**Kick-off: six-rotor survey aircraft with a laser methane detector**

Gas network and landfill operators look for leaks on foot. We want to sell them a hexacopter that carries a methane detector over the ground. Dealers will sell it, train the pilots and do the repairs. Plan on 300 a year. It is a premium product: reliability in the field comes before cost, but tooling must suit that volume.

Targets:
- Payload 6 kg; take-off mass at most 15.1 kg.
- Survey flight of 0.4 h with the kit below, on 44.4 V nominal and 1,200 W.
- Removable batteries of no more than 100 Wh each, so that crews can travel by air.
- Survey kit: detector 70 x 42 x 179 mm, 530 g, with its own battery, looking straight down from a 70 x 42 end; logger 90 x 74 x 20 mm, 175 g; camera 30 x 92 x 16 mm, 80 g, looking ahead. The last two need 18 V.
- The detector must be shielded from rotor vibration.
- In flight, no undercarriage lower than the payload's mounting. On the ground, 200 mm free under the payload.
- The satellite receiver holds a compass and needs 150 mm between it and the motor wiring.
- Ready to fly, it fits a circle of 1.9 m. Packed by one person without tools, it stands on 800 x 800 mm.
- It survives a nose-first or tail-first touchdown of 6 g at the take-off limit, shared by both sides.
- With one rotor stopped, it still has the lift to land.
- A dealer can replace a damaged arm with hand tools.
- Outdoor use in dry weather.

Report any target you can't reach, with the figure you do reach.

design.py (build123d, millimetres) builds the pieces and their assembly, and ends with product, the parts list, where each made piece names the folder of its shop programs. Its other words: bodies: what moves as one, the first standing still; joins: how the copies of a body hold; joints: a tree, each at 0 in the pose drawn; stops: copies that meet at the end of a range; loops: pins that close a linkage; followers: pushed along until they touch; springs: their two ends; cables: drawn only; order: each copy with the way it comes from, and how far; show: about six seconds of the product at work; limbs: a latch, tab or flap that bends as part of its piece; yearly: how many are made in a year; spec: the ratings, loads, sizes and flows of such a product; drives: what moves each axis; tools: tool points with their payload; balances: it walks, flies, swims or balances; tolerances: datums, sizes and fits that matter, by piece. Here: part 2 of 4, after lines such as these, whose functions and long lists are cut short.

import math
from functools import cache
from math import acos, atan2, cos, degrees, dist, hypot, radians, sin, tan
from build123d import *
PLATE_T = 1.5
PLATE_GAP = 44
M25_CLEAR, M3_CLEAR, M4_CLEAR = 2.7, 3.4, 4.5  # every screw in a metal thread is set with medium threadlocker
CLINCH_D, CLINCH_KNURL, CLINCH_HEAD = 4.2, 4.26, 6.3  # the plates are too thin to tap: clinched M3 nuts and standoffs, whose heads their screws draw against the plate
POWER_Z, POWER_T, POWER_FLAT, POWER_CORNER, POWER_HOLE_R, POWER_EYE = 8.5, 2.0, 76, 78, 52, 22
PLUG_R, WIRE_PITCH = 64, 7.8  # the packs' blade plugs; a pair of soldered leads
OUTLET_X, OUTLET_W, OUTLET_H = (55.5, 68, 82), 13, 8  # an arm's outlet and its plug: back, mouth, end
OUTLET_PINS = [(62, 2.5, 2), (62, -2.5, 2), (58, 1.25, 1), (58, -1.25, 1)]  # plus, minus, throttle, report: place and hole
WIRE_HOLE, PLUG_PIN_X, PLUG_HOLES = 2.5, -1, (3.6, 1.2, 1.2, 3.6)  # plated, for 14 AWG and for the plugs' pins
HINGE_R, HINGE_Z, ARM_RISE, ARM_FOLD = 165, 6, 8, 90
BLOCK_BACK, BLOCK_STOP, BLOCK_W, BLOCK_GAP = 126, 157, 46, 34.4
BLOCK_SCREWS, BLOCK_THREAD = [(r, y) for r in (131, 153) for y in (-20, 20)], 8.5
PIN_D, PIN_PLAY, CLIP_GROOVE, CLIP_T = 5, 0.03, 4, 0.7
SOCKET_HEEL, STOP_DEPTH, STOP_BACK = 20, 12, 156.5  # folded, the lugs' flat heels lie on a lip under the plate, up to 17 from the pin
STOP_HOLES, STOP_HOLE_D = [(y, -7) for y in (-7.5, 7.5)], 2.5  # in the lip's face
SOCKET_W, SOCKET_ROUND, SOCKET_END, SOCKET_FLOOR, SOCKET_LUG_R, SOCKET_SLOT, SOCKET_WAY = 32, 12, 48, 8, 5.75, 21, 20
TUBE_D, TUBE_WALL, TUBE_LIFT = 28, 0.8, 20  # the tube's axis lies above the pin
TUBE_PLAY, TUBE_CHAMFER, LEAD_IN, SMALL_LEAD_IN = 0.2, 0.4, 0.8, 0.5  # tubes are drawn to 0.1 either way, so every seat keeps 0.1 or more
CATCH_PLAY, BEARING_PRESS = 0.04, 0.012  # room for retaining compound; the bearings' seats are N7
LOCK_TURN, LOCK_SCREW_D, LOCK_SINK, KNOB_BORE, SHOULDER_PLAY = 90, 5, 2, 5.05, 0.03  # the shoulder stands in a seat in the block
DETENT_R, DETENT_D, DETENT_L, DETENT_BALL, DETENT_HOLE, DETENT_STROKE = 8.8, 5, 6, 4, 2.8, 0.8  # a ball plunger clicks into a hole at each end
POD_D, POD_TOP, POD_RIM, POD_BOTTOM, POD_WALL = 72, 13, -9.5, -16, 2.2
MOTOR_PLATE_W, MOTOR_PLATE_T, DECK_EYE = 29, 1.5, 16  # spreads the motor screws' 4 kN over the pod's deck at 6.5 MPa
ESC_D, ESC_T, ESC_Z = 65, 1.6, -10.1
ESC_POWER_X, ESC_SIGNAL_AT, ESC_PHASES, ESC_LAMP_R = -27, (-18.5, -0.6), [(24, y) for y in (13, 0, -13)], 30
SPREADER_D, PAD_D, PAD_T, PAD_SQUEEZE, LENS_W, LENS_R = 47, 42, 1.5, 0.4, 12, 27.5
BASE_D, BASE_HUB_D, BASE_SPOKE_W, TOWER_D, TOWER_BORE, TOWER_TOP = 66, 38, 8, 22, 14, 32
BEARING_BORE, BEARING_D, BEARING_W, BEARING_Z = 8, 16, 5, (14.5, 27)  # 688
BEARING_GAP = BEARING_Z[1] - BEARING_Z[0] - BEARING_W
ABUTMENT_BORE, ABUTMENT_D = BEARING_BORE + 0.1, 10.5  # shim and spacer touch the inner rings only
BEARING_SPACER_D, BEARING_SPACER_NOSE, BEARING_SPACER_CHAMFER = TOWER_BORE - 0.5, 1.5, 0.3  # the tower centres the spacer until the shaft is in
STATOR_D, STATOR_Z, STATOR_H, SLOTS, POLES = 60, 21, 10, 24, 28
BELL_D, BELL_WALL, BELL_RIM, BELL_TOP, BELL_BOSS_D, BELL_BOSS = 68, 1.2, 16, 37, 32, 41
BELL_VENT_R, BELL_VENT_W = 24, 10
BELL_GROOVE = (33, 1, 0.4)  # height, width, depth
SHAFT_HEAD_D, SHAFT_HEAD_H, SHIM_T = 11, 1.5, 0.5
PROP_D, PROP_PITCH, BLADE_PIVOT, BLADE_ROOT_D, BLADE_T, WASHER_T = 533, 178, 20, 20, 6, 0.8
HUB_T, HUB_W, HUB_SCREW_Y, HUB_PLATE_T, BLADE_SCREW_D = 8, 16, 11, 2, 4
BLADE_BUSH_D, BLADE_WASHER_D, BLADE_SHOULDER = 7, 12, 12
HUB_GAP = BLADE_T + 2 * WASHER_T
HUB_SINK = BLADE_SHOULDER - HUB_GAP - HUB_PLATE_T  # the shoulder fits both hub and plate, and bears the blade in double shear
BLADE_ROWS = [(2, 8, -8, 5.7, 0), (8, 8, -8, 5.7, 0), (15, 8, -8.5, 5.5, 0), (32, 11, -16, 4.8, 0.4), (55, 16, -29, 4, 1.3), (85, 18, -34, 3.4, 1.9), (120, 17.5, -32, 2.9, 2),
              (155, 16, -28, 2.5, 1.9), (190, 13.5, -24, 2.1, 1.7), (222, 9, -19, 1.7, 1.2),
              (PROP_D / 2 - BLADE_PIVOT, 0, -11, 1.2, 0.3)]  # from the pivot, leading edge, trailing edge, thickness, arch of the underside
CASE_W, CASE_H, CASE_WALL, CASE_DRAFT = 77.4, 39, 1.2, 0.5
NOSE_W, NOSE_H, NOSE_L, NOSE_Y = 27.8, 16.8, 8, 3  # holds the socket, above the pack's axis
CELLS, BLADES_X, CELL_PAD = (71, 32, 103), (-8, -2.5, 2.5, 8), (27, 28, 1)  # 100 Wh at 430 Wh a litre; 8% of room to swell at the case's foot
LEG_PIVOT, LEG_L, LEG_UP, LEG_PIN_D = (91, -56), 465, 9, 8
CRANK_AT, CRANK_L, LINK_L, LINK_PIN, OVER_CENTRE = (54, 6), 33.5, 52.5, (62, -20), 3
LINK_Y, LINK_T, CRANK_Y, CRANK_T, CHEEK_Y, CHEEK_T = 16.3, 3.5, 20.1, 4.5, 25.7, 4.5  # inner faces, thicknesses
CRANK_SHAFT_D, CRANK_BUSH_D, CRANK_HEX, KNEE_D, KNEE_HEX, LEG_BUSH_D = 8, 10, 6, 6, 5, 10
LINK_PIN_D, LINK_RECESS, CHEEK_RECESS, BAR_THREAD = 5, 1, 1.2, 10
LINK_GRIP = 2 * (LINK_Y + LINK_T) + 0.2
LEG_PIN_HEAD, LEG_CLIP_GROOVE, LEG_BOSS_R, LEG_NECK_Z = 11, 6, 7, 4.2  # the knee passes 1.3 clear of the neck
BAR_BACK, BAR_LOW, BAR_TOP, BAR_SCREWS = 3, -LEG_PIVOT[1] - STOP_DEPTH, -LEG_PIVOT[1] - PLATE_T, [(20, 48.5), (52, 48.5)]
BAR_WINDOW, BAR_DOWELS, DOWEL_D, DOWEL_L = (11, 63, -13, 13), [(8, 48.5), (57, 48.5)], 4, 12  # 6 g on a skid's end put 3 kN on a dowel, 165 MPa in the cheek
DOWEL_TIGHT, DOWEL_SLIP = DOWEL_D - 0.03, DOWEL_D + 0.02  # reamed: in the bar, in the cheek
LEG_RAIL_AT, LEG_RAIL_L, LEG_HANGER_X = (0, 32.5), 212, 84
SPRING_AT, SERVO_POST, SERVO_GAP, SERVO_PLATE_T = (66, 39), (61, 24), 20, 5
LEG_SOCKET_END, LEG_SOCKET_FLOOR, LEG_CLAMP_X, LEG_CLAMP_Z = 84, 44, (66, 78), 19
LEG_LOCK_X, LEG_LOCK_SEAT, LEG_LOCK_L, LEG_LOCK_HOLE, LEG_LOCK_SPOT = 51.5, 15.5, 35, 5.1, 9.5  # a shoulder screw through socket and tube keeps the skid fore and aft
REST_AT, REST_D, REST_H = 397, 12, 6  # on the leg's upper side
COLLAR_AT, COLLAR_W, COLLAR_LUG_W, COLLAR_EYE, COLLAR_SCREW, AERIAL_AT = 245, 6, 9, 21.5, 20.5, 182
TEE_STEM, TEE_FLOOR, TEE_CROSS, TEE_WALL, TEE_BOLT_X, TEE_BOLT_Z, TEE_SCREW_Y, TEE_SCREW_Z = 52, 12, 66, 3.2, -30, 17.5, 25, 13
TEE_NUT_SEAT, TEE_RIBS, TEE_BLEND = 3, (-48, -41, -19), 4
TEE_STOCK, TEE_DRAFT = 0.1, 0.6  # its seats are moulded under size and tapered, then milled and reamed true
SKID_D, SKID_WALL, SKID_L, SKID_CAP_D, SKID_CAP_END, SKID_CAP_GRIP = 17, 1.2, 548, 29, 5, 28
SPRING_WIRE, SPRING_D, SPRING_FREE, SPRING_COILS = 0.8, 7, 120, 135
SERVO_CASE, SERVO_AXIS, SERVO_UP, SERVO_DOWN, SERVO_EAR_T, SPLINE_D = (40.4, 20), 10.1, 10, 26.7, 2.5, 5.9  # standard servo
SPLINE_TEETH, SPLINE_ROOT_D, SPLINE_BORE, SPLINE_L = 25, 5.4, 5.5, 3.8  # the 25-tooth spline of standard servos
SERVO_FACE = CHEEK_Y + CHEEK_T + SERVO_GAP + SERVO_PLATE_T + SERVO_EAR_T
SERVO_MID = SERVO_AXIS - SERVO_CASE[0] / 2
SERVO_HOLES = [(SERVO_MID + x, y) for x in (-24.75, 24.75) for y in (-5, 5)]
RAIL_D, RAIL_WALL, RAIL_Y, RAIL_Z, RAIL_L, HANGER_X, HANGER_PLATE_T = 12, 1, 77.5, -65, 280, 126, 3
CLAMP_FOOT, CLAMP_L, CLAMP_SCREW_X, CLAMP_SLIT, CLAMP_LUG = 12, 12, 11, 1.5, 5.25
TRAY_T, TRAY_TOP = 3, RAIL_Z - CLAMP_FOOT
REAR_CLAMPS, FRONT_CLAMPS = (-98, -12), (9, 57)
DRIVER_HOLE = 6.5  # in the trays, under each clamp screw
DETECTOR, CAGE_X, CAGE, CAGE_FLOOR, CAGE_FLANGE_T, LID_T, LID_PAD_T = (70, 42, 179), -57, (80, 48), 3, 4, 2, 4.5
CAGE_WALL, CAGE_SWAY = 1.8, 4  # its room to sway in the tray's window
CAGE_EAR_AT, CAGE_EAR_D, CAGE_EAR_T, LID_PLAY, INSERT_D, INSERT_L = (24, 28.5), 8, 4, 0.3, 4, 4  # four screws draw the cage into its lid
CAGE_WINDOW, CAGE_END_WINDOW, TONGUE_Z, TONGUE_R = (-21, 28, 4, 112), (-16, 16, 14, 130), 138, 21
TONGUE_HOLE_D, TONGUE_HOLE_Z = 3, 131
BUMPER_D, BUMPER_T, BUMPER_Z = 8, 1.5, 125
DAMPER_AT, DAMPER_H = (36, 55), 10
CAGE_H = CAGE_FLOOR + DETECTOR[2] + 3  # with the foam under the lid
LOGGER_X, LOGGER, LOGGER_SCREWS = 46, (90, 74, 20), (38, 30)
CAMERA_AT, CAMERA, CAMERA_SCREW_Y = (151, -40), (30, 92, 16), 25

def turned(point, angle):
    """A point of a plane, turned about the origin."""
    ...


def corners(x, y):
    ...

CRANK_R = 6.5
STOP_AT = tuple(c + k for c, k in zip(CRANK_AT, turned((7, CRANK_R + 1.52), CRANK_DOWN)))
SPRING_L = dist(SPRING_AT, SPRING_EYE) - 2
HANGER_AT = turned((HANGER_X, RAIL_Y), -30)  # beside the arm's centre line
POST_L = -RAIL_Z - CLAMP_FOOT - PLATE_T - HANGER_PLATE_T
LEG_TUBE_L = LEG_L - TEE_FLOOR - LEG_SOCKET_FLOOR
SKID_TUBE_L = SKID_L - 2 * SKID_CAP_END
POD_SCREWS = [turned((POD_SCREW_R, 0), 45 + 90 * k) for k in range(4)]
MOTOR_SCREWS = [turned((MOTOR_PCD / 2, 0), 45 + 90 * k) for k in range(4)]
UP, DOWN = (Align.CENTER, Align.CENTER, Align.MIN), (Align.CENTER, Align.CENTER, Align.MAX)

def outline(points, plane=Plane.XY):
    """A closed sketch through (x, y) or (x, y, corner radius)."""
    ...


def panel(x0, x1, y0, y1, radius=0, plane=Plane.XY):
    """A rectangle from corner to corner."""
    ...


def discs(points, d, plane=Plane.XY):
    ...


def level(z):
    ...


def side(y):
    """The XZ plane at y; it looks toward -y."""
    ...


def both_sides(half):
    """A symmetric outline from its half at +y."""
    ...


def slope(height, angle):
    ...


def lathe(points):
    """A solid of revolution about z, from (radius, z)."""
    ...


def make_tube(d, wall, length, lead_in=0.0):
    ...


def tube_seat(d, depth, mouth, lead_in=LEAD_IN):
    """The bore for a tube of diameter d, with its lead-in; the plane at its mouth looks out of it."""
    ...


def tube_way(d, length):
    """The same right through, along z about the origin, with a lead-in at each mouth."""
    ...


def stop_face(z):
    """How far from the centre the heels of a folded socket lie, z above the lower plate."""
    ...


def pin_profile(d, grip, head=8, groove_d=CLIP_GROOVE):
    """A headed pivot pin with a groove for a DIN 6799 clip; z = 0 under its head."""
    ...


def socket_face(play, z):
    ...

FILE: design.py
SPREADER = [(0, POD_BOTTOM + 0.8), (6, POD_BOTTOM + 0.8), (7, POD_BOTTOM), (SPREADER_D / 2 - 0.4, POD_BOTTOM), (SPREADER_D / 2 - 0.1, POD_BOTTOM + 0.3), (SPREADER_D / 2 - 0.1, -14),
            (25.2, -14), (25.2, -13), (PAD_D / 2, -13), (PAD_D / 2, ESC_Z - PAD_T + PAD_SQUEEZE), (0, ESC_Z - PAD_T + PAD_SQUEEZE)]


def make_heat_spreader():
    return lathe(SPREADER)


def make_thermal_pad():
    with BuildPart() as pad:
        Cylinder(PAD_D / 2, PAD_T, align=DOWN)
    return pad.part


def make_speed_controller():
    with BuildPart() as board:
        Cylinder(ESC_D / 2, ESC_T, align=UP)
        extrude(discs(POD_SCREWS, 2.4), ESC_T, mode=Mode.SUBTRACT)
        extrude(discs(ESC_PHASES + [(ESC_POWER_X, s * WIRE_PITCH / 2) for s in (-1, 1)], WIRE_HOLE), ESC_T, mode=Mode.SUBTRACT)
    return board.part


def make_motor_plate():
    with BuildPart() as plate:
        extrude(panel(-MOTOR_PLATE_W / 2, MOTOR_PLATE_W / 2, -MOTOR_PLATE_W / 2, MOTOR_PLATE_W / 2, 3), MOTOR_PLATE_T)
        extrude(discs(MOTOR_SCREWS, M3_CLEAR), MOTOR_PLATE_T, mode=Mode.SUBTRACT)
        Hole(DECK_EYE / 2)
    return plate.part


def base_profile():
    r, low, high = (BEARING_D - BEARING_PRESS) / 2, BEARING_Z[0] + BEARING_W, BEARING_Z[1]
    return [(r + 0.4, POD_TOP), (BASE_D / 2, POD_TOP), (BASE_D / 2, POD_TOP + 2), (BASE_HUB_D / 2, POD_TOP + 2), (BASE_HUB_D / 2, 19), (13, 19), (13, STATOR_Z), (TOWER_D / 2 - 0.02, STATOR_Z),
            (TOWER_D / 2 - 0.02, TOWER_TOP - 0.5), (TOWER_D / 2 - 0.5, TOWER_TOP), (r + 0.3, TOWER_TOP), (r, TOWER_TOP - 0.3), (r, high), (TOWER_BORE / 2, high), (TOWER_BORE / 2, low), (r, low), (r, POD_TOP + 0.4)]


def base_inlets():
    """The gaps between the base's six spokes, open at the rim."""
    flank = lambda x: slope(x, 30) - BASE_SPOKE_W / 2 / cos(radians(30))
    root, mouth = BASE_HUB_D / 2 + 0.5, BASE_D / 2 + 6
    with BuildSketch() as inlets:
        with PolarLocations(0, 6):
            add(outline(both_sides([(root, flank(root), 4.5), (mouth, flank(mouth))])))
    return inlets.sketch


def make_motor_base():
    """Air comes in under the bell's rim through 500 mm2 between the spokes, passes the windings, and is flung out of the bell's vents."""
    with BuildPart() as base:
        add(lathe(base_profile()))
        extrude(discs(MOTOR_SCREWS, 3), STATOR_Z, mode=Mode.SUBTRACT)  # M3
        extrude(base_inlets(), STATOR_Z, dir=(0, 0, 1), mode=Mode.SUBTRACT)  # the phase leads rise in one
    return base.part


def bearing_spacer_profile():
    bore, nose, step, lead_in = ABUTMENT_BORE / 2, ABUTMENT_D / 2, BEARING_SPACER_NOSE, BEARING_SPACER_CHAMFER
    half = [(bore, lead_in), (bore + lead_in, 0), (nose, 0), (nose, step), (BEARING_SPACER_D / 2, step)]
    return half + [(r, BEARING_GAP - z) for r, z in reversed(half)]


def make_bearing_spacer():
    """Backs the upper inner ring on the lower one, so that the shaft is pressed in past the balls."""
    return lathe(bearing_spacer_profile())


def bell_profile():
    r, bore, seat = BELL_D / 2, BEARING_BORE / 2, STATOR_Z + STATOR_H + 1
    return [(bore, TOWER_TOP), (5.2, TOWER_TOP), (5.2, 33), (8, 33), (8, 35), (r - 2.2, 35), (r - 2.2, seat), (r - BELL_WALL, seat), (r - BELL_WALL, BELL_RIM), (r, BELL_RIM), (r, BELL_TOP - 1.5),
            (r - 1.5, BELL_TOP), (BELL_BOSS_D / 2, BELL_TOP), (BELL_BOSS_D / 2, BELL_BOSS), (bore, BELL_BOSS)]


def make_motor_bell():
    with BuildPart() as bell:
        add(lathe(bell_profile()))
        z, width, depth = BELL_GROOVE
        revolve(panel(BELL_D / 2 - depth, BELL_D / 2, z, z + width, 0, Plane.XZ), Axis.Z, mode=Mode.SUBTRACT)
        with BuildSketch(level(BELL_TOP)):
            for k in range(6):
                with BuildLine(mode=Mode.PRIVATE) as arc:
                    CenterArc((0, 0), BELL_VENT_R, 60 * k - 12, 24)
                SlotArc(arc.wire(), BELL_VENT_W)
        extrude(amount=-2, mode=Mode.SUBTRACT)
        extrude(discs([(-HUB_SCREW_Y, 0), (HUB_SCREW_Y, 0)], 3, level(BELL_BOSS)), -8, mode=Mode.SUBTRACT)  # M3
    return bell.part


def shaft_profile():
    r, press, groove = BEARING_BORE / 2, BEARING_BORE / 2 + 0.015, BEARING_Z[0] - SHIM_T
    return [(0, BELL_BOSS + SHAFT_HEAD_H), (SHAFT_HEAD_D / 2 - 0.4, BELL_BOSS + SHAFT_HEAD_H), (SHAFT_HEAD_D / 2, BELL_BOSS + SHAFT_HEAD_H - 0.4), (SHAFT_HEAD_D / 2, BELL_BOSS), (press, BELL_BOSS),
            (press, TOWER_TOP + 1), (r, TOWER_TOP + 0.5), (r, groove), (3.8, groove), (3.8, groove - 0.9), (r, groove - 0.9), (r, 12.4), (r - 0.4, 12), (0, 12)]


def make_motor_shaft():
    return lathe(shaft_profile())


def hub_plan():
    with BuildSketch() as plan:
        SlotCenterToCenter(2 * BLADE_PIVOT, HUB_W)
        SlotCenterToCenter(2 * HUB_SCREW_Y - 6, HUB_W, rotation=90)
        fillet([v for v in plan.vertices() if abs(abs(v.X) - HUB_W / 2) < 0.1 and abs(abs(v.Y) - HUB_W / 2) < 0.1], 3.5)
    return plan.sketch


HUB_SCREWS, HUB_PIVOTS = [(0, -HUB_SCREW_Y), (0, HUB_SCREW_Y)], [(-BLADE_PIVOT, 0), (BLADE_PIVOT, 0)]


def make_propeller_hub():
    with BuildPart() as hub:
        extrude(hub_plan(), HUB_T + HUB_GAP)
        for s in (-1, 1):
            extrude(panel(*sorted((s * HUB_W / 2, s * 2 * BLADE_PIVOT)), -HUB_W * 2, HUB_W * 2, 0, level(HUB_T)), HUB_GAP, mode=Mode.SUBTRACT)
        extrude(discs([(0, 0)], SHAFT_HEAD_D + 0.1), HUB_T + HUB_GAP, mode=Mode.SUBTRACT)  # on the shaft's head
        extrude(discs(HUB_SCREWS, M3_CLEAR), HUB_T + HUB_GAP, mode=Mode.SUBTRACT)
        extrude(discs(HUB_PIVOTS, 3), HUB_T, mode=Mode.SUBTRACT)  # M3
        extrude(discs(HUB_PIVOTS, BLADE_SCREW_D, level(HUB_T)), -HUB_SINK, mode=Mode.SUBTRACT)
    return hub.part


def make_hub_plate():
    with BuildPart() as plate:
        extrude(hub_plan(), HUB_PLATE_T)
        extrude(discs(HUB_SCREWS, M3_CLEAR), HUB_PLATE_T, mode=Mode.SUBTRACT)
        extrude(discs(HUB_PIVOTS, BLADE_SCREW_D), HUB_PLATE_T, mode=Mode.SUBTRACT)  # H7
    return plate.part


def blade_section(x, lead_y, trail_y, thick, arch):
    """An arched airfoil at the propeller's pitch; it lies level, with blunt edges, where the hub holds it."""
    rise = 0 if x < 20 else min(PROP_PITCH / (2 * math.pi * (x + BLADE_PIVOT)), x / 150)
    lead, trail, blunt = (lead_y, lead_y * rise - thick / 2), (trail_y, trail_y * rise - thick / 2), 3.6 * math.exp(-x / 25)
    nose, tail = (lead[0] - 0.1, lead[1] + 0.7 + 0.1 * thick + blunt), (trail[0] + 0.1, trail[1] + 0.85 + blunt)
    y, z = (a + 0.38 * (b - a) for a, b in zip(lead, trail))
    bow = lambda a, b, high: (a, (2 * y - (a[0] + b[0]) / 2, 2 * (z + high) - (a[1] + b[1]) / 2), b)
    with BuildSketch(Plane.YZ.offset(x)) as section:
        with BuildLine():
            Line(tail, trail)
            Bezier(*bow(trail, lead, arch))
            Line(lead, nose)
            Bezier(*bow(nose, tail, arch + thick))
        make_face()
    return section.sketch


@cache
def make_left_blade():
    """For a rotor that turns to the left, seen from above. At full speed it pulls 880 N: 21 MPa on its bush, 36 at the edge of the eye."""
    with BuildPart() as blade:
        loft([blade_section(*row) for row in BLADE_ROWS])
        extrude(discs([(0, 0)], BLADE_ROOT_D, level(-BLADE_T / 2)), BLADE_T, taper=1)
        Hole(BLADE_BUSH_D / 2)
    return blade.part


def make_right_blade():
    with BuildPart() as blade:
        add(mirror(make_left_blade(), Plane.XZ, mode=Mode.PRIVATE))
    return blade.part


def make_collar(drilled=True):
    """A slit ring with an eye, half as thick, so that a hook passes round it: for the spring on a leg, for the aerial on an arm."""
    with BuildPart() as collar:
        with BuildSketch():
            Circle(TUBE_D / 2 + 2.5)
            with Locations((1.5 - COLLAR_SCREW, 0)):
                RectangleRounded(11, COLLAR_LUG_W, 1)
            Circle(TUBE_D / 2, mode=Mode.SUBTRACT)
            with Locations((-COLLAR_SCREW, 0)):
                Rectangle(16, 1.6, mode=Mode.SUBTRACT)
        extrude(amount=COLLAR_W / 2, both=True)
        with BuildSketch():
            with Locations((COLLAR_EYE - 3, 0)):
                SlotCenterToCenter(6, 7)
            Circle(TUBE_D / 2 + 1, mode=Mode.SUBTRACT)
            with Locations((COLLAR_EYE, 0)):
                Circle(M25_CLEAR / 2, mode=Mode.SUBTRACT)
        extrude(amount=COLLAR_W / 2)
        add(tube_way(TUBE_D, COLLAR_W), mode=Mode.SUBTRACT)
        if drilled:
            extrude(discs([(-COLLAR_SCREW, 0)], M25_CLEAR, Plane.XZ), 6, both=True, mode=Mode.SUBTRACT)
    return collar.part


# ---------------------------------------------------------------- legs
BAR_HOLES = [(r - LEG_PIVOT[0], y) for r, y in BLOCK_SCREWS]


def make_retract_bar():
    """Lies under the side arm's hinge block, on the same screws, and carries both cheeks on dowels; its leaning end stops the folded arm."""
    end = [(stop_face(z + LEG_PIVOT[1]) - LEG_PIVOT[0], z) for z in (BAR_LOW, BAR_TOP)]
    with BuildPart() as bar:
        extrude(outline([(BAR_BACK, BAR_LOW), *end, (BAR_BACK, BAR_TOP)], Plane.XZ), CHEEK_Y, both=True)
        extrude(panel(*BAR_WINDOW, 6), BAR_TOP, mode=Mode.SUBTRACT)
        extrude(discs(BAR_HOLES, M3_CLEAR), BAR_TOP, mode=Mode.SUBTRACT)
        for s in (-1, 1):
            extrude(discs(BAR_SCREWS, 3, side(s * CHEEK_Y)), s * BAR_THREAD, mode=Mode.SUBTRACT)  # M3
            extrude(discs(BAR_DOWELS, DOWEL_TIGHT, side(s * CHEEK_Y)), s * (DOWEL_L - CHEEK_T), mode=Mode.SUBTRACT)
    return bar.part


CHEEK_TOP = BAR_TOP - 2
CHEEK_HOLES = [("leg pin", [(0, 0)], LEG_PIN_D, "reamed"), ("crank bush", [CRANK_AT], CRANK_BUSH_D, "reamed"), ("stop pin", [STOP_AT], 3, "reamed"), ("dowels", BAR_DOWELS, DOWEL_SLIP, "reamed"),
               ("rail", [LEG_RAIL_AT], RAIL_D + TUBE_PLAY, "drilled"), ("bar screws", BAR_SCREWS, M3_CLEAR, "drilled"), ("spring bar", [SPRING_AT], 3.1, "drilled"),
               ("corners of the recess", [(17, 39.5), (55.5, 39.5), (53, 24), (38, 14)], 2.5, "drilled"), ("servo plate screw", [SERVO_POST], 3, "tapped")]
CHEEK_PANELS = [[(13, 43, 3.5), (13, 29, 3.5), (42, 7, 3.5), (44, 17, 4), (55.5, 21, 3.5), (60, 43, 3.5)], [(-4.5, 9, 3.5), (5.5, 9, 3.5), (7.5, 22, 3.5), (-4.5, 22, 3.5)]]  # recessed in each face


def make_retract_cheek():
    edge = [(-8, -8.5, 7), (8, -8.5, 7), (13, 23, 5), (CRANK_AT[0] + 3, -19, 14), (71.5, 20, 10), (71.5, CHEEK_TOP, 2), (-9, CHEEK_TOP, 9), (-9, 18, 10)]
    with BuildPart() as cheek:
        extrude(outline(edge), CHEEK_T / 2, both=True)
        for s in (-1, 1):
            for points in CHEEK_PANELS:
                extrude(outline(points, level(s * CHEEK_T / 2)), CHEEK_RECESS, dir=(0, 0, -s), mode=Mode.SUBTRACT)
        for _, points, d, _ in CHEEK_HOLES:
            extrude(discs(points, d), CHEEK_T, both=True, mode=Mode.SUBTRACT)
        with Locations(LEG_RAIL_AT):
            add(tube_way(RAIL_D, CHEEK_T), mode=Mode.SUBTRACT)
    return cheek.part


def make_crank_arm():
    with BuildPart() as arm:
        with BuildSketch():
            SlotCenterPoint((CRANK_L / 2, 0), (CRANK_L, 0), 2 * CRANK_R)
            RegularPolygon(CRANK_HEX / 2, 6, major_radius=False, mode=Mode.SUBTRACT)
            with Locations((CRANK_L, 0)):
                RegularPolygon(KNEE_HEX / 2, 6, major_radius=False, mode=Mode.SUBTRACT)
        extrude(amount=CRANK_T / 2, both=True)
        extrude(panel(7, CRANK_L - 6.5, -3.5, 3.5, 3.2, level(CRANK_T / 2)), -LINK_RECESS, mode=Mode.SUBTRACT)
    return arm.part


def make_retract_link():
    with BuildPart() as link:
        with BuildSketch():
            SlotCenterPoint((LINK_L / 2, 0), (LINK_L, 0), 11)
        extrude(amount=LINK_T / 2, both=True)
        extrude(panel(8, LINK_L - 7, -3.5, 3.5, 3.2, level(LINK_T / 2)), -LINK_RECESS, mode=Mode.SUBTRACT)
        Hole(KNEE_D / 2)
        with Locations((LINK_L, 0)):
            Hole(LINK_PIN_D / 2)
    return link.part


def knee_profile():
    end, journal = CRANK_Y + CRANK_T - 0.1, KNEE_D / 2 - 0.02
    half = [(4, LINK_Y - 0.1), (journal, LINK_Y - 0.1), (journal, end - 0.7), (journal - 0.7, end), (0, end)]
    return half + [(r, -z) for r, z in reversed(half)]


def round_hexagon(across, z):
    """What the mill takes off round a hexagon that is 0.04 tight in its arm."""
    with BuildSketch(level(z)) as waste:
        Circle(across)
        RegularPolygon(across / 2 + 0.02, 6, major_radius=False, mode=Mode.SUBTRACT)
    return waste.sketch


def make_knee_shaft():
    """Its hexagons keep the two crank arms in line."""
    with BuildPart() as shaft:
        add(lathe(knee_profile()))
        for s in (-1, 1):
            extrude(round_hexagon(KNEE_HEX, s * CRANK_Y), s * CRANK_T, mode=Mode.SUBTRACT)
    return shaft.part


def crank_shaft_profile(driven):
    """From the crank's inner face outward, without a head, so that the cheek slides on over it; the driven one ends in a socket for the servo's 25-tooth spline."""
    r, end = (CRANK_SHAFT_D - PIN_PLAY) / 2, (SERVO_FACE - SERVO_UP - 2 if driven else CHEEK_Y + CHEEK_T + 0.6) - CRANK_Y
    shank = [(0, 0.1), (2.7, 0.1), (r, 1.4), (r, end - 0.3), (r - 0.3, end)]
    return shank + ([(SPLINE_BORE / 2, end), (SPLINE_BORE / 2, end - 5), (0, end - 5)] if driven else [(0, end)])


def spline_points(play=0.0):
    return [turned(((SPLINE_ROOT_D if k % 2 else SPLINE_D) / 2 + play, 0), 180 * k / SPLINE_TEETH) for k in range(2 * SPLINE_TEETH)]


def make_crank_shaft(driven=True):
    with BuildPart() as shaft:
        add(lathe(crank_shaft_profile(driven)))
        extrude(round_hexagon(CRANK_HEX, 0), CRANK_T, mode=Mode.SUBTRACT)
        if driven:
            extrude(outline(spline_points(0.04), level(crank_shaft_profile(True)[4][1])), SPLINE_L, dir=(0, 0, -1), mode=Mode.SUBTRACT)
    return shaft.part


def make_crank_stub():
    return make_crank_shaft(driven=False)


LEG_PIN = pin_profile(LEG_PIN_D, 2 * (CHEEK_Y + CHEEK_T), LEG_PIN_HEAD, LEG_CLIP_GROOVE)


def make_leg_pin():
    """A touchdown on the skid's end bends it by 100 MPa for each g."""
    return lathe(LEG_PIN)


def make_link_pin():
    """Through both links and the socket's lug; a landing of 6 g bends it by 180 MPa."""
    return lathe(pin_profile(LINK_PIN_D, LINK_GRIP))


SLEEVE_L = CHEEK_Y - SOCKET_W / 2 - 1.1
PIVOT_SLEEVE = [(LEG_PIN_D / 2 + 0.05, 0), (5.5, 0), (5.5, SLEEVE_L), (LEG_PIN_D / 2 + 0.05, SLEEVE_L)]


def make_pivot_sleeve():
    return lathe(PIVOT_SLEEVE)


def spring_bar_profile():
    half = [(2, CHEEK_Y - 0.05), (1.5, CHEEK_Y - 0.05), (1.5, CHEEK_Y + 3.7), (1.2, CHEEK_Y + 4), (0, CHEEK_Y + 4)]
    return half + [(r, -z) for r, z in reversed(half)]


def make_spring_bar():
    return lathe(spring_bar_profile())


def make_servo_plate():
    x, z = CRANK_AT
    with BuildPart() as plate:
        extrude(outline([(14, -8, 3), (74, -8, 3), (74, 20, 6), (57, CHEEK_TOP + 1, 4), (14, CHEEK_TOP + 1, 4)]), SERVO_PLATE_T / 2, both=True)
        with BuildSketch():
            with Locations((x + SERVO_MID, z)):
                RectangleRounded(SERVO_CASE[0] + 0.5, SERVO_CASE[1] + 0.5, 1)
        extrude(amount=SERVO_PLATE_T, both=True, mode=Mode.SUBTRACT)
        extrude(panel(21, 52, 22, 42, 5), SERVO_PLATE_T, both=True, mode=Mode.SUBTRACT)
        extrude(discs([(x + u, z + v) for u, v in SERVO_HOLES], 3), SERVO_PLATE_T, both=True, mode=Mode.SUBTRACT)  # M3
        extrude(discs([*BAR_SCREWS, SERVO_POST], M3_CLEAR), SERVO_PLATE_T, both=True, mode=Mode.SUBTRACT)
    return plate.part


LEG_RIB_W, LEG_RIB_Z, LEG_SLIT = 14, 23, (2, 57)

def make_leg_socket():
    """A slim neck that lets the knee pass, a lug for the links, and a slit clamp for the tube, which a cross screw clocks and locks."""
    half, (pin_x, pin_z), mouth = SOCKET_W / 2, LINK_PIN, Plane.YZ.offset(LEG_SOCKET_END)
    with BuildPart() as socket:
        boss = LEG_BOSS_R
        profile = [(-boss, -boss, boss - 0.1), (12, -boss, 20), (40, -half, 12), (pin_x - 13, -half, 6.5), (pin_x - 4.5, pin_z - 5.5, 5), (pin_x + 4.5, pin_z - 5.5, 5), (pin_x + 13, -half, 6.5),
                   (LEG_SOCKET_END, -half), (LEG_SOCKET_END, LEG_RIB_Z), (47, LEG_RIB_Z, 3), (23.5, LEG_NECK_Z, 10), (12, LEG_NECK_Z, 10), (3, boss, 10), (-boss, boss, boss - 0.1)]
        extrude(outline(profile, Plane.XZ), half, both=True)
        section = [(half, -2 * half), (half, 11, 7), (LEG_RIB_W / 2, 15, 6.5), (LEG_RIB_W / 2, LEG_RIB_Z + 1)]
        extrude(outline(section + [(-p[0], *p[1:]) for p in reversed(section)], mouth), -100, mode=Mode.INTERSECT)
        add(tube_seat(TUBE_D, LEG_SOCKET_END - LEG_SOCKET_FLOOR, mouth), mode=Mode.SUBTRACT)
        lock = [(LEG_LOCK_X, 0)]
        extrude(discs(lock, 4), LEG_RIB_Z, mode=Mode.SUBTRACT)  # M4
        extrude(discs(lock, LEG_LOCK_HOLE, level(LEG_LOCK_SEAT)), -LEG_LOCK_L, mode=Mode.SUBTRACT)
        extrude(discs(lock, LEG_LOCK_SPOT, level(LEG_LOCK_SEAT - LEG_LOCK_L + 0.1)), -half, mode=Mode.SUBTRACT)
        extrude(panel(10, 38, -10, 10, 4.5), SOCKET_W, both=True, mode=Mode.SUBTRACT)
        extrude(panel(LEG_SLIT[1], LEG_SOCKET_END + 2, -LEG_SLIT[0] / 2, LEG_SLIT[0] / 2, 0.99), LEG_RIB_Z, mode=Mode.SUBTRACT)
        extrude(discs([(0, 0)], LEG_BUSH_D, Plane.XZ), half, both=True, mode=Mode.SUBTRACT)  # H7 for the bushes
        extrude(discs([LINK_PIN], LINK_PIN_D, Plane.XZ), half, both=True, mode=Mode.SUBTRACT)  # H7
        screws = [(x, LEG_CLAMP_Z) for x in LEG_CLAMP_X]
        extrude(discs(screws, 3, Plane.XZ), -half, mode=Mode.SUBTRACT)  # M3
        extrude(discs(screws, M3_CLEAR, Plane.XZ), half, mode=Mode.SUBTRACT)
        extrude(discs(screws, 6, side(1 - LEG_RIB_W / 2)), half, mode=Mode.SUBTRACT)
    return socket.part


def make_leg_tube():
    """6 g on a skid's end bend it by 275 MPa, and twist it by 44 N m: 400 MPa in the cross screw's holes if the clamp gave no help."""
    with BuildPart() as tube:
        add(make_tube(TUBE_D, TUBE_WALL, LEG_TUBE_L, TUBE_CHAMFER))
        extrude(discs([(0, LEG_LOCK_X - LEG_SOCKET_FLOOR)], LEG_LOCK_HOLE, Plane.YZ), TUBE_D, both=True, mode=Mode.SUBTRACT)
        extrude(discs([(0, LEG_L + TEE_BOLT_X - LEG_SOCKET_FLOOR)], 5.1, Plane.YZ), TUBE_D, both=True, mode=Mode.SUBTRACT)
    return tube.part


def make_skid_tube():
    """At 15.1 kg a touchdown on its end bends it by 76 MPa for each g: 455 at 6 g, under the 500 at which it yields."""
    with BuildPart() as tube:
        add(make_tube(SKID_D, SKID_WALL, SKID_TUBE_L, TUBE_CHAMFER))
        extrude(discs([(0, SKID_TUBE_L / 2 + y) for _, y in TEE_SCREWS], M3_CLEAR, Plane.XZ), SKID_D, both=True, mode=Mode.SUBTRACT)
    return tube.part


TEE_SCREWS = [(0, -TEE_SCREW_Y), (0, TEE_SCREW_Y)]


def tee_bores(trued=True):
    """The leg's seat, and the skid's in two halves, from +y and from -y."""
    stock, draft = (0, 0) if trued else (TEE_STOCK, TEE_DRAFT)
    stem, cross, end = (TUBE_D + TUBE_PLAY) / 2, (SKID_D + TUBE_PLAY) / 2, TEE_CROSS / 2
    seat = lathe([(0, 1), (cross - 1.6, 1), (stem - 1.3, TEE_FLOOR), (stem - stock - slope(TEE_STEM - TEE_FLOOR, draft), TEE_FLOOR),
                  (stem - stock, TEE_STEM - LEAD_IN - stock), (stem + LEAD_IN, TEE_STEM), (0, TEE_STEM)])
    half = lathe([(0, 0), (cross - stock - slope(end, draft), 0), (cross - stock, end - SMALL_LEAD_IN - stock), (cross + SMALL_LEAD_IN, end), (0, end)])
    return Rot(0, -90, 0) * seat, Rot(-90, 0, 0) * half, Rot(90, 0, 0) * half


def make_tee(trued=True):
    """Two closed sleeves, which the screws through them squeeze onto leg and skid; the origin lies on the skid's axis."""
    stem, cross, boss = TUBE_D / 2 + TEE_WALL, SKID_D / 2 + TEE_WALL, TEE_BOLT_Z + TEE_NUT_SEAT
    with BuildPart() as tee:
        ribs = [(x + u, stem + v) for x in TEE_RIBS for u, v in ((-1.2, 0), (-0.6, 0.7), (0.6, 0.7), (1.2, 0))]
        revolve(outline([(-TEE_STEM, 0), (-TEE_STEM, stem), *ribs, (1.5 - TEE_FLOOR, stem, 3), (-1, cross - 1), (-1, 0)]), Axis.X)
        extrude(discs([(0, 0)], 2 * cross, Plane.XZ), TEE_CROSS / 2, both=True)
        fillet(tee.edges(Select.NEW), TEE_BLEND)
        for turn in (Pos(), FLIP):
            extrude(turn * discs(TEE_SCREWS, 7, level(TEE_SCREW_Z)), -3.5, taper=-3)
            extrude(turn * discs([(TEE_BOLT_X, 0)], 12.7, level(boss)), -8, taper=-3)
            extrude(turn * Pos(TEE_BOLT_X, 0, 0) * hex_socket(7.95, boss), -TEE_NUT_SEAT, mode=Mode.SUBTRACT)  # grips the ISO 4032 M5 nut
        add(tee_bores(trued), mode=Mode.SUBTRACT)
        extrude(discs(TEE_SCREWS, M3_CLEAR), TEE_SCREW_Z, both=True, mode=Mode.SUBTRACT)
        extrude(discs([(TEE_BOLT_X, 0)], 5.3), TEE_BOLT_Z, both=True, mode=Mode.SUBTRACT)
    return tee.part


def make_skid_cap():
    """z = 0 at the end of the tube."""
    r, bore = SKID_CAP_D / 2, SKID_D / 2 - 0.15
    return lathe([(0, 0), (bore, 0), (bore, -SKID_CAP_GRIP), (bore + 2.4, -SKID_CAP_GRIP), (r, -20, 8), (r, -5, 1), (r - 1.5, -4, 0.5), (r - 1.5, -2.5, 0.5),
                  (r - 0.3, -1.5, 1), (r - 1, SKID_CAP_END, 4), (0, SKID_CAP_END)])


def make_leg_spring():
    return make_tube(SPRING_D, SPRING_WIRE, SPRING_L)


# ---------------------------------------------------------------- rails and payload
def make_leg_rail():
    return make_tube(RAIL_D, RAIL_WALL, LEG_RAIL_L, TUBE_CHAMFER)


def make_payload_rail():
    return make_tube(RAIL_D, RAIL_WALL, RAIL_L, TUBE_CHAMFER)


def clamp_section():
    """The extrusion of the rail clamps; the foot points to +y."""
    with BuildSketch() as section:
        Circle(RAIL_D / 2 + 2.3)
        add(panel(-5, 5, 0, CLAMP_FOOT, 0.8))
        add(panel(0, CLAMP_SCREW_X + 3.5, -CLAMP_LUG, CLAMP_LUG, 0.8))
        Circle(RAIL_D / 2 - 0.2, mode=Mode.SUBTRACT)
    return section.sketch


def make_rail_clamp(head=-1):
    """head: the side of the screw's head, along y; it faces the ground."""
    with BuildPart() as clamp:
        extrude(clamp_section(), CLAMP_L / 2, both=True)
        add(tube_way(RAIL_D, CLAMP_L), mode=Mode.SUBTRACT)
        extrude(panel(0, 2 * CLAMP_SCREW_X, -CLAMP_SLIT / 2, CLAMP_SLIT / 2), CLAMP_L, both=True, mode=Mode.SUBTRACT)
        extrude(discs([(0, 0)], 4, Plane.XZ), -CLAMP_FOOT, mode=Mode.SUBTRACT)  # M4
        extrude(discs([(CLAMP_SCREW_X, 0)], 3, Plane.XZ), head * CLAMP_FOOT, mode=Mode.SUBTRACT)  # M3
        extrude(discs([(CLAMP_SCREW_X, 0)], M3_CLEAR, Plane.XZ), -head * CLAMP_FOOT, mode=Mode.SUBTRACT)
    return clamp.part


def make_tray_clamp():
    return make_rail_clamp(head=1)


HANGER_LOW = -PLATE_T - HANGER_PLATE_T
HANGER_SECTION = [(BLOCK_BACK, -PLATE_T), (BLOCK_BACK, HANGER_LOW), (STOP_BACK, HANGER_LOW, 0.5), (STOP_BACK, -STOP_DEPTH, 0.5), (stop_face(-STOP_DEPTH), -STOP_DEPTH, 0.5), (stop_face(-PLATE_T), -PLATE_T, 0.5)]
POST_HOLES = [(HANGER_AT[0], s * HANGER_AT[1]) for s in (-1, 1)]  # one for each hand


def make_hanger_plate():
    """Carries a post, and its lip stops the folded arm: 30 N on the pod put 750 N on 100 mm2 of it, and 19 MPa on the bronze bushes."""
    with BuildPart() as plate:
        extrude(outline(HANGER_SECTION, Plane.XZ), BLOCK_W / 2 + 2, both=True)
        extrude(discs(BLOCK_SCREWS, M3_CLEAR), HANGER_LOW, mode=Mode.SUBTRACT)
        extrude(discs(POST_HOLES, M4_CLEAR), HANGER_LOW, mode=Mode.SUBTRACT)
        extrude(discs(STOP_HOLES, STOP_HOLE_D, Plane.YZ.offset(STOP_BACK)), HINGE_R - STOP_BACK, mode=Mode.SUBTRACT)
    return plate.part


POST = [(0, -10), (2, -10), (2, 0), (4.6, 0), (5, -0.4), (5, 0.4 - POST_L), (4.6, -POST_L), (1.5, -POST_L), (1.5, -POST_L - 1.2), (2, -POST_L - 1.7), (2, -POST_L - 5), (1.5, -POST_L - 5.5),
        (0, -POST_L - 5.5)]  # M4 inside above, M4 outside below


def make_hanger_post():
    return lathe(POST)


DAMPERS = [(CAGE_X + x, y) for x, y in corners(*DAMPER_AT)]


def make_detector_tray():
    with BuildPart() as tray:
        extrude(panel(CAGE_X - 52, CAGE_X + 53, -RAIL_Y - 6, RAIL_Y + 6, 5), -TRAY_T)
        extrude(panel(CAGE_X - CAGE[0] / 2 - CAGE_SWAY, CAGE_X + CAGE[0] / 2 + CAGE_SWAY, -CAGE[1] / 2 - 10, CAGE[1] / 2 + 10, 5), -TRAY_T, mode=Mode.SUBTRACT)
        extrude(discs(DAMPERS + [(x, s * RAIL_Y) for x in REAR_CLAMPS for s in (-1, 1)], M4_CLEAR), -TRAY_T, mode=Mode.SUBTRACT)
        extrude(discs([(x, s * (RAIL_Y - CLAMP_SCREW_X)) for x in REAR_CLAMPS for s in (-1, 1)], DRIVER_HOLE), -TRAY_T, mode=Mode.SUBTRACT)
    return tray.part


LOGGER_HOLES = [(LOGGER_X + x, y) for x, y in corners(*LOGGER_SCREWS)]
CAMERA_HOLES = [(CAMERA_AT[0], CAMERA_AT[1] + s * CAMERA_SCREW_Y) for s in (-1, 1)]


def make_logger_tray():
    edge = [(1, -RAIL_Y - 6, 4), (66, -RAIL_Y - 6, 5), (80, -62, 5), (133, -62, 3), (140, -RAIL_Y - 6, 3), (166, -RAIL_Y - 6, 4), (166, 6, 4), (120, 14, 10), (100, 50, 10), (66, RAIL_Y + 6, 5),
            (1, RAIL_Y + 6, 4)]
    with BuildPart() as tray:
        extrude(outline(edge), TRAY_T, dir=(0, 0, -1))
        extrude(panel(98, 128, -52, -2, 5), -TRAY_T, mode=Mode.SUBTRACT)
        extrude(panel(20, 72, -22, 22, 5), -TRAY_T, mode=Mode.SUBTRACT)
        extrude(discs([(x, s * RAIL_Y) for x in FRONT_CLAMPS for s in (-1, 1)], M4_CLEAR), -TRAY_T, mode=Mode.SUBTRACT)
        extrude(discs([(x, s * (RAIL_Y - CLAMP_SCREW_X)) for x in FRONT_CLAMPS for s in (-1, 1)], DRIVER_HOLE), -TRAY_T, mode=Mode.SUBTRACT)
        extrude(discs(LOGGER_HOLES + CAMERA_HOLES, M3_CLEAR), -TRAY_T, mode=Mode.SUBTRACT)
    return tray.part


def flange_plan(z):
    x, y = DAMPER_AT[0] + 7, DAMPER_AT[1] + 6
    half = [(x, CAGE[1] / 2), (x, y, 5), (x - 12, y, 5), (x - 24, CAGE[1] / 2 + 7, 6), (24 - x, CAGE[1] / 2 + 7, 6), (12 - x, y, 5), (-x, y, 5), (-x, CAGE[1] / 2)]
    return outline(both_sides(half[1:-1]), level(z))


CAGE_SCREWS, CAGE_EAR_Z = corners(*CAGE_EAR_AT), CAGE_H - CAGE_FLANGE_T - CAGE_EAR_T


def make_cage():
    """An open sleeve, in one with its floor, for the 70 x 42 x 179 detector, optics down; z = 0 at its underside. Unscrewed from its lid, it comes down with the detector in it."""
    x, y, seat = CAGE[0] / 2, CAGE[1] / 2, DETECTOR[0] / 2 + 0.2
    with BuildPart() as cage:
        extrude(panel(-x, x, -y, y, 2.5), CAGE_H)
        with BuildSketch(level(CAGE_EAR_Z)):
            with GridLocations(2 * CAGE_EAR_AT[0], 1, 2, 1):
                SlotCenterToCenter(2 * CAGE_EAR_AT[1], CAGE_EAR_D, rotation=90)
        extrude(amount=CAGE_EAR_T)
        extrude(panel(CAGE_WALL - x, x - CAGE_WALL, CAGE_WALL - y, y - CAGE_WALL, 1, level(CAGE_FLOOR)), CAGE_H, mode=Mode.SUBTRACT)
        extrude(panel(-20, 30, -14.5, 14.5, 2), CAGE_FLOOR, mode=Mode.SUBTRACT)  # for the beam
        for s, offset in corners(1, 12):  # ribs that centre the detector
            for low, high in ((CAGE_FLOOR, CAGE_END_WINDOW[2] - 1), (CAGE_H - 25, CAGE_H)):
                rib = ((seat, low), (seat, high - 5), (x - CAGE_WALL, high), (x - CAGE_WALL, low))
                extrude(outline([(s * u, z) for u, z in rib], side(offset)), 0.9, both=True)
        extrude(panel(*CAGE_WINDOW, 2, Plane.XZ), x, both=True, mode=Mode.SUBTRACT)
        extrude(panel(*CAGE_END_WINDOW, 2, Plane.YZ), x + 5, both=True, mode=Mode.SUBTRACT)
        with BuildSketch(Plane.XZ):  # frees a tongue that steadies the detector
            with Locations((0, TONGUE_Z)):
                Circle(TONGUE_R)
                Circle(TONGUE_R - 2.5, mode=Mode.SUBTRACT)
                Rectangle(50, 50, align=(Align.CENTER, Align.MIN), mode=Mode.SUBTRACT)
                with GridLocations(2 * TONGUE_R - 2.5, 1, 2, 1):
                    Rectangle(2.5, 8, align=(Align.CENTER, Align.MIN))
        extrude(amount=x, mode=Mode.SUBTRACT)
        extrude(discs([(0, TONGUE_HOLE_Z)], TONGUE_HOLE_D, Plane.XZ), y, mode=Mode.SUBTRACT)
        extrude(discs(CAGE_SCREWS, M3_CLEAR), CAGE_H, mode=Mode.SUBTRACT)
    return cage.part


def make_bumper():
    with BuildPart() as bumper:
        Cylinder(BUMPER_D / 2, BUMPER_T, align=UP)
        fillet(bumper.edges().sort_by(Axis.Z)[-1], 1)
    return bumper.part


def make_cage_lid():
    """Lies on the dampers, with a socket for the cage's top at z = 0. The inserts go in from above, so that the load (80 N with the foam, at 6 g) draws them onto their shoulders."""
    x, y = CAGE[0] / 2 + LID_PLAY, CAGE[1] / 2 + LID_PLAY
    with BuildPart() as lid:
        extrude(flange_plan(LID_T), LID_T + CAGE_FLANGE_T, dir=(0, 0, -1))
        extrude(panel(-x, x, -y, y, 2.5), CAGE_FLANGE_T, dir=(0, 0, -1), taper=-5, mode=Mode.SUBTRACT)
        extrude(discs(corners(*DAMPER_AT), M4_CLEAR), CAGE_FLANGE_T, both=True, mode=Mode.SUBTRACT)
        extrude(discs(CAGE_SCREWS, M3_CLEAR), -CAGE_FLANGE_T, mode=Mode.SUBTRACT)
        extrude(discs(CAGE_SCREWS, INSERT_D, level(LID_T)), -INSERT_L, mode=Mode.SUBTRACT)
        extrude(panel(-16, 16, -10, 10, 6), LID_T, mode=Mode.SUBTRACT)
    return lid.part


def make_lid_pad():
    with BuildPart() as pad:
        extrude(panel(-32, 32, -18, 18, 4), -LID_PAD_T)
        extrude(panel(-16, 16, -10, 10, 6), -LID_PAD_T, mode=Mode.SUBTRACT)
    return pad.part


# ---------------------------------------------------------------- standard parts
def hex_socket(across, z):
    with BuildSketch(level(z)) as sketch:
        RegularPolygon(across / 2, 6, major_radius=False)
    return sketch.sketch


@cache
def make_screw(standard, d, length):
    """ISO 4762 cap screws, ISO 7380 button heads and pan-head tapping screws; z = 0 under the head."""
    head, high, key = {("ISO4762", 2.5): (4.5, 2.5, 2), ("ISO4762", 3): (5.5, 3, 2.5), ("ISO7380", 3): (5.7, 1.65, 2), ("ISO7380", 4): (7.6, 2.2, 2.5), ("TAPPING", 2.2): (4.2, 1.8, 1.4)}[standard, d]
    crown = {"ISO4762": [(head / 2, high - 0.25), (head / 2 - 0.25, high)], "ISO7380": [(head / 2, 0.2 * high), (0.4 * head, 0.68 * high), (0.23 * head, high)],
             "TAPPING": [(head / 2, 0.55 * high), (head / 3, high)]}[standard]
    tip = [(0.2, -length), (d / 2, 0.8 * d - length)] if standard == "TAPPING" else [(0.38 * d, -length), (d / 2, 0.12 * d - length)]
    with BuildPart() as screw:
        add(lathe([(0, -length), *tip, (d / 2, 0), (head / 2, 0), *crown, (0, high)]))
        extrude(hex_socket(key, high), -0.55 * high, mode=Mode.SUBTRACT)
    return screw.part


@cache
def make_nut(d):
    across, high = {2.5: (5, 2), 3: (5.5, 2.4), 4: (7, 3.2), 5: (8, 4.7)}[d]
    with BuildPart() as nut:
        extrude(hex_socket(across, 0), high)
        Hole(d / 2)
    return nut.part


@cache
def make_shoulder_screw(d, length):
    """z = 0 where the shoulder seats."""
    thread, reach, neck, head, high, key = {4: (3, 7, 1.5, 7, 3, 2), 5: (4, 8, 2, 9, 4, 2.5)}[d]
    r, shoulder = thread / 2, (d - SHOULDER_PLAY) / 2
    with BuildPart() as screw:
        add(lathe([(0, -reach), (r - 0.3, -reach), (r, 0.3 - reach), (r, -neck), (0.74 * r, -neck), (0.74 * r, 0), (shoulder, 0), (shoulder, length), (head / 2, length), (head / 2, length + high - 0.3),
                   (head / 2 - 0.3, length + high), (0, length + high)]))
        extrude(hex_socket(key, length + high), -high / 2, mode=Mode.SUBTRACT)
    return screw.part


def make_thumb_screw():
    with BuildPart() as screw:
        add(lathe([(0, -45), (1.9, -45), (2.5, -44.4), (2.5, 0), (3.8, 0), (3.8, 6), (8, 6), (8, 9), (7.5, 9.5), (0, 9.5)]))
        with PolarLocations(8.3, 16):
            Cylinder(0.8, 10, align=UP, mode=Mode.SUBTRACT)
    return screw.part


def make_ring(bore, outside, high):
    """Washers, spacers, standoffs and bearing rings."""
    return make_tube(outside, (outside - bore) / 2, high)


def make_insert():
    """z = 0 at its mouth."""
    return lathe([(1.5, 0), (INSERT_D / 2, 0), (INSERT_D / 2, -INSERT_L), (1.5, -INSERT_L)])


def make_clinch_nut():
    """z = 0 at the face of the plate that its head lies on."""
    return lathe([(1.5, -1.5), (CLINCH_HEAD / 2, -1.5), (CLINCH_HEAD / 2, 0), (CLINCH_KNURL / 2, 0), (CLINCH_KNURL / 2, PLATE_T - 0.1), (1.5, PLATE_T - 0.1)])


def make_clinch_standoff():
    top = PLATE_T + POWER_Z
    return lathe([(1.5, -0.6), (CLINCH_HEAD / 2, -0.6), (CLINCH_HEAD / 2, 0), (CLINCH_KNURL / 2, 0), (CLINCH_KNURL / 2, PLATE_T), (CLINCH_D / 2, PLATE_T), (CLINCH_D / 2, top), (1.5, top)])


def make_detent_case():
    """z = 0 at the knob's underside; its spring is inside."""
    r, bore = DETENT_D / 2 + 0.03, DETENT_BALL / 2 + 0.02
    return lathe([(bore, 0.1), (r, 0.1), (r, DETENT_L - 0.4), (r - 0.4, DETENT_L), (0, DETENT_L), (0, DETENT_L - 1), (bore, DETENT_L - 1)])


def make_detent_ball():
    with BuildPart() as ball:
        Sphere(DETENT_BALL / 2)
    return ball.part


def make_clip(groove, outside, thick, gap):
    with BuildPart() as clip:
        add(make_ring(groove, outside, thick))
        extrude(outline([(0, -gap / 2), (outside, -gap * 0.8), (outside, gap * 0.8), (0, gap / 2)]), thick, mode=Mode.SUBTRACT)
    return clip.part


def make_dowel(d, length):
    return lathe([(0, 0), (d / 2 - 0.3, 0), (d / 2, 0.3), (d / 2, length - 0.3), (d / 2 - 0.3, length), (0, length)])


def make_spring_pin(d, length):
    """As it sits in its hole, with the slot almost shut."""
    with BuildPart() as pin:
        add(make_dowel(d, length))
        Cylinder(0.3 * d, length, align=UP, mode=Mode.SUBTRACT)
        extrude(panel(0, d, -0.1, 0.1), length, mode=Mode.SUBTRACT)
    return pin.part


def make_bush(bore, outside, length, flange):
    """z = 0 under its flange, which is 1 thick."""
    return lathe([(bore / 2, 1 - length), (outside / 2 - 0.3, 1 - length), (outside / 2, 1.5 - length), (outside / 2, 0), (flange / 2, 0), (flange / 2, 1), (bore / 2, 1)])


BLIND_RIVET_D = 3  # body diameter
SOCKET_GRIP, NECK_GRIP = 2.85, 3.35  # the wall of the socket or the neck, and the tube's
BLIND_RIVET_HEAD = 6.3  # head diameter
BLIND_RIVET_RIM = 0.45  # thickness of the head's rim, over the sheet
BLIND_RIVET_CROWN = 1.3  # height of the head over the sheet
BLIND_RIVET_SINK = 0.0  # depth of the 120 degree countersink, 0 for a dome head
BLIND_RIVET_BULB = 4.3  # diameter of the set blind end
BLIND_RIVET_MANDREL = 2  # mandrel diameter


def make_blind_rivet_body(grip=SOCKET_GRIP):
    bore, back = BLIND_RIVET_MANDREL / 2, -grip
    with BuildPart() as body:
        with BuildSketch(Plane.XZ):
            with BuildLine():
                Polyline((BLIND_RIVET_HEAD / 2, BLIND_RIVET_RIM), (BLIND_RIVET_HEAD / 2, 0), (BLIND_RIVET_D / 2, -BLIND_RIVET_SINK), (BLIND_RIVET_D / 2, back))
                Spline((BLIND_RIVET_D / 2, back), (BLIND_RIVET_BULB / 2, back - 0.4 * BLIND_RIVET_D), (0.54 * BLIND_RIVET_D, back - BLIND_RIVET_D), tangents=((1, 0), (-0.2, -1)))  # swollen by the mandrel
                Polyline((0.54 * BLIND_RIVET_D, back - BLIND_RIVET_D), (bore, back - BLIND_RIVET_D), (bore, BLIND_RIVET_CROWN))
                ThreePointArc((bore, BLIND_RIVET_CROWN), (0.32 * BLIND_RIVET_HEAD, BLIND_RIVET_RIM + 0.72 * (BLIND_RIVET_CROWN - BLIND_RIVET_RIM)), (BLIND_RIVET_HEAD / 2, BLIND_RIVET_RIM))
            make_face()
        revolve(axis=Axis.Z)
    return body.part


def make_blind_rivet_mandrel(grip=SOCKET_GRIP):
    top, tail = 0.3 * BLIND_RIVET_CROWN, -grip - BLIND_RIVET_D
    with BuildPart() as mandrel:
        with Locations((0, 0, (top + tail) / 2)):
            Cylinder(BLIND_RIVET_MANDREL / 2, top - tail)  # broken off inside the head
        with Locations((0, 0, tail - 0.2 * BLIND_RIVET_D)):
            Cylinder(0.46 * BLIND_RIVET_D, 0.4 * BLIND_RIVET_D)
        fillet(mandrel.edges().group_by(Axis.Z)[0], 0.25 * BLIND_RIVET_D)
    return mandrel.part


EXTERNAL_CIRCLIP_T = 0.8  # ring thickness
EXTERNAL_CIRCLIP_LUG = 3.2  # height of the lugs, across the ring
EXTERNAL_CIRCLIP_B = 1.5  # ring's width opposite the gap
EXTERNAL_CIRCLIP_HOLE = 1.2  # plier holes
EXTERNAL_CIRCLIP_WIDE = 2.4  # width of a lug, along the ring
EXTERNAL_CIRCLIP_GROOVE = 7.6  # groove diameter
EXTERNAL_CIRCLIP_GAP = 1.8  # gap between the lugs, fitted


def make_external_circlip_ring():
    inner = EXTERNAL_CIRCLIP_GROOVE / 2  # it sits on the groove's floor
    across = EXTERNAL_CIRCLIP_GAP / 2 + EXTERNAL_CIRCLIP_WIDE / 2  # from the middle to a plier hole
    with BuildPart() as ring:
        with BuildSketch() as flat:
            with Locations((0, 0.2 * EXTERNAL_CIRCLIP_B)):
                Circle(inner + 0.8 * EXTERNAL_CIRCLIP_B)  # off centre: the ring thins towards its lugs
            with Locations((-across, -0.6 * inner), (across, -0.6 * inner)):
                Rectangle(EXTERNAL_CIRCLIP_WIDE, inner + EXTERNAL_CIRCLIP_LUG, align=(Align.CENTER, Align.MAX))
            Circle(inner + EXTERNAL_CIRCLIP_LUG, mode=Mode.INTERSECT)
            Circle(inner, mode=Mode.SUBTRACT)
            Rectangle(EXTERNAL_CIRCLIP_GAP, inner + 2 * EXTERNAL_CIRCLIP_LUG, align=(Align.CENTER, Align.MAX), mode=Mode.SUBTRACT)
            fillet(flat.vertices(), 0.15 * EXTERNAL_CIRCLIP_B)
            down = math.sqrt((inner + EXTERNAL_CIRCLIP_LUG - EXTERNAL_CIRCLIP_HOLE) ** 2 - across**2)
            with Locations((-across, -down), (across, -down)):
                Circle(EXTERNAL_CIRCLIP_HOLE / 2, mode=Mode.SUBTRACT)  # for the pliers
        extrude(amount=EXTERNAL_CIRCLIP_T)
    return ring.part


def make_grommet():
    """Slit, so that it closes round an arm's three leads once their plug has passed the socket."""
    r = SOCKET_WAY / 2 + 0.25
    with BuildPart() as grommet:
        add(lathe([(4, 0.5), (4.5, 0), (r, 0), (r, 5.2), (r - 0.8, 6), (4.5, 6), (4, 5.5)]))
        extrude(panel(0, SOCKET_WAY, -0.1, 0.1), 6, mode=Mode.SUBTRACT)
    return grommet.part


def make_rail_cap():
    return lathe([(0, 0), (RAIL_D / 2 - 0.2, 0), (RAIL_D / 2 - 0.2, -7.4), (RAIL_D / 2 + 0.1, -8), (7.3, -8), (7.3, 3, 2.9), (0, 3)])


def make_arm_rest():
    """As it clings to the leg, whose axis is x."""
    with BuildPart() as rest:
        Cylinder(REST_D / 2, TUBE_D / 2 + REST_H, align=UP)
        fillet(rest.edges().sort_by(Axis.Z)[-1], 3)
        extrude(discs([(0, 0)], TUBE_D, Plane.YZ), REST_D, both=True, mode=Mode.SUBTRACT)
    return rest.part


def make_damper_plate():
    """A steel end of the rubber buffer, with its stud toward -z."""
    return lathe([(0, -10), (1.6, -10), (2, -9.6), (2, 0), (5, 0), (5, 1), (0, 1)])


def make_damper_rubber():
    return lathe([(0, 1), (5, 1), (4.6, DAMPER_H / 2), (5, DAMPER_H - 1), (0, DAMPER_H - 1)])


# ---------------------------------------------------------------- bought units
def make_stator():
    with BuildPart() as stator:
        with BuildSketch(level(STATOR_Z)):
            Circle(19.5)
            with PolarLocations(24, SLOTS):
                Rectangle(10, 2.4)
            with PolarLocations(STATOR_D / 2 - 0.65, SLOTS):
                Rectangle(1.1, 5.8)
            Circle(TOWER_D / 2, mode=Mode.SUBTRACT)
            with PolarLocations(15.2, 6, 30):
                Circle(2.6, mode=Mode.SUBTRACT)
        extrude(amount=STATOR_H)
    return stator.part


def make_windings():
    with BuildPart() as coils:
        with BuildSketch(level(STATOR_Z - 2.5)):
            with PolarLocations(24.2, SLOTS):
                Rectangle(8.4, 4.8)
        extrude(amount=STATOR_H + 5)
        with BuildSketch(level(STATOR_Z)):
            with PolarLocations(24, SLOTS):
                Rectangle(10, 2.4)
        extrude(amount=STATOR_H, mode=Mode.SUBTRACT)
        revolve(panel(19.6, 21, STATOR_Z - 3.5, STATOR_Z - 2, 0, Plane.XZ), Axis.Z)  # links between the coils
    return coils.part


def make_magnet_ring():
    yoke = BELL_D / 2 - BELL_WALL - 0.03
    with BuildPart() as ring:
        with BuildSketch(level(STATOR_Z - 1)):
            Circle(yoke)
            Circle(yoke - 1, mode=Mode.SUBTRACT)
            with PolarLocations(STATOR_D / 2 + 1.2, POLES):
                Rectangle(1.6, 5.4)
        extrude(amount=STATOR_H + 2)
    return ring.part


def make_cell_stack():
    w, h, length = CELLS
    with BuildPart() as cells:
        Box(w - 3, h, length, align=UP)
        with BuildSketch():
            with GridLocations(1, h / 6, 1, 6):
                Rectangle(w, h / 6 - 0.8)
        extrude(amount=length)
        for s in (-1, 1):  # the straps bend round these edges
            extrude(outline([(s * (w / 2 - 1.4), 0), (s * w / 2, 0), (s * w / 2, 1.4)], Plane.XZ), h, both=True, mode=Mode.SUBTRACT)
    return cells.part


def make_foam_pad(size):
    with BuildPart() as pad:
        Box(*size, align=UP)
    return pad.part


def make_pack_socket():
    """z = 0 at its face; each slot has a funnel that gathers 0.8."""
    with BuildPart() as socket:
        extrude(socket_face(0, 0), CASE_WALL)
        extrude(socket_face(1.4, CASE_WALL), NOSE_L)
        for x in BLADES_X:
            extrude(panel(x - 0.5, x + 0.5, NOSE_Y - 4.2, NOSE_Y + 4.2), 7.5, mode=Mode.SUBTRACT)
            extrude(panel(x - 1.3, x + 1.3, NOSE_Y - 5, NOSE_Y + 5), 1.5, taper=30, mode=Mode.SUBTRACT)
    return socket.part


def make_blade_plug():
    """Stands on the power board, blades toward +x."""
    axis = PLATE_GAP / 2 + NOSE_Y - POWER_Z - POWER_T
    with BuildPart() as plug:
        with Locations((0.5, 0, 0)):
            Box(9, 26, axis + 7, align=UP)
        for y in BLADES_X:
            extrude(outline([(5, y - 0.5), (11, y - 0.5), (12, y - 0.15), (12, y + 0.15), (11, y + 0.5), (5, y + 0.5)], level(axis)), 4, both=True)
        for y, d in zip(BLADES_X, PLUG_HOLES):
            extrude(discs([(PLUG_PIN_X, y)], d - 0.2), -POWER_T - 1)
    return plug.part


def outlet_nose():
    """Keyed by one bevelled corner."""
    return outline([(-5, 1.5), (5, 1.5), (5, 4.5), (3, 6.5), (-5, 6.5)], Plane.YZ.offset(OUTLET_X[1]))


def make_arm_outlet():
    with BuildPart() as outlet:
        extrude(panel(*OUTLET_X[:2], -OUTLET_W / 2, OUTLET_W / 2), OUTLET_H)
        extrude(outlet_nose(), 6, dir=(-1, 0, 0), mode=Mode.SUBTRACT)
        for x, y, d in OUTLET_PINS:
            extrude(discs([(x, y)], d - 0.2), -POWER_T - 1)
    return outlet.part


def make_arm_plug():
    with BuildPart() as plug:
        extrude(panel(*OUTLET_X[1:], -OUTLET_W / 2, OUTLET_W / 2, 1), OUTLET_H)
        extrude(outlet_nose(), 6, dir=(-1, 0, 0))
    return plug.part
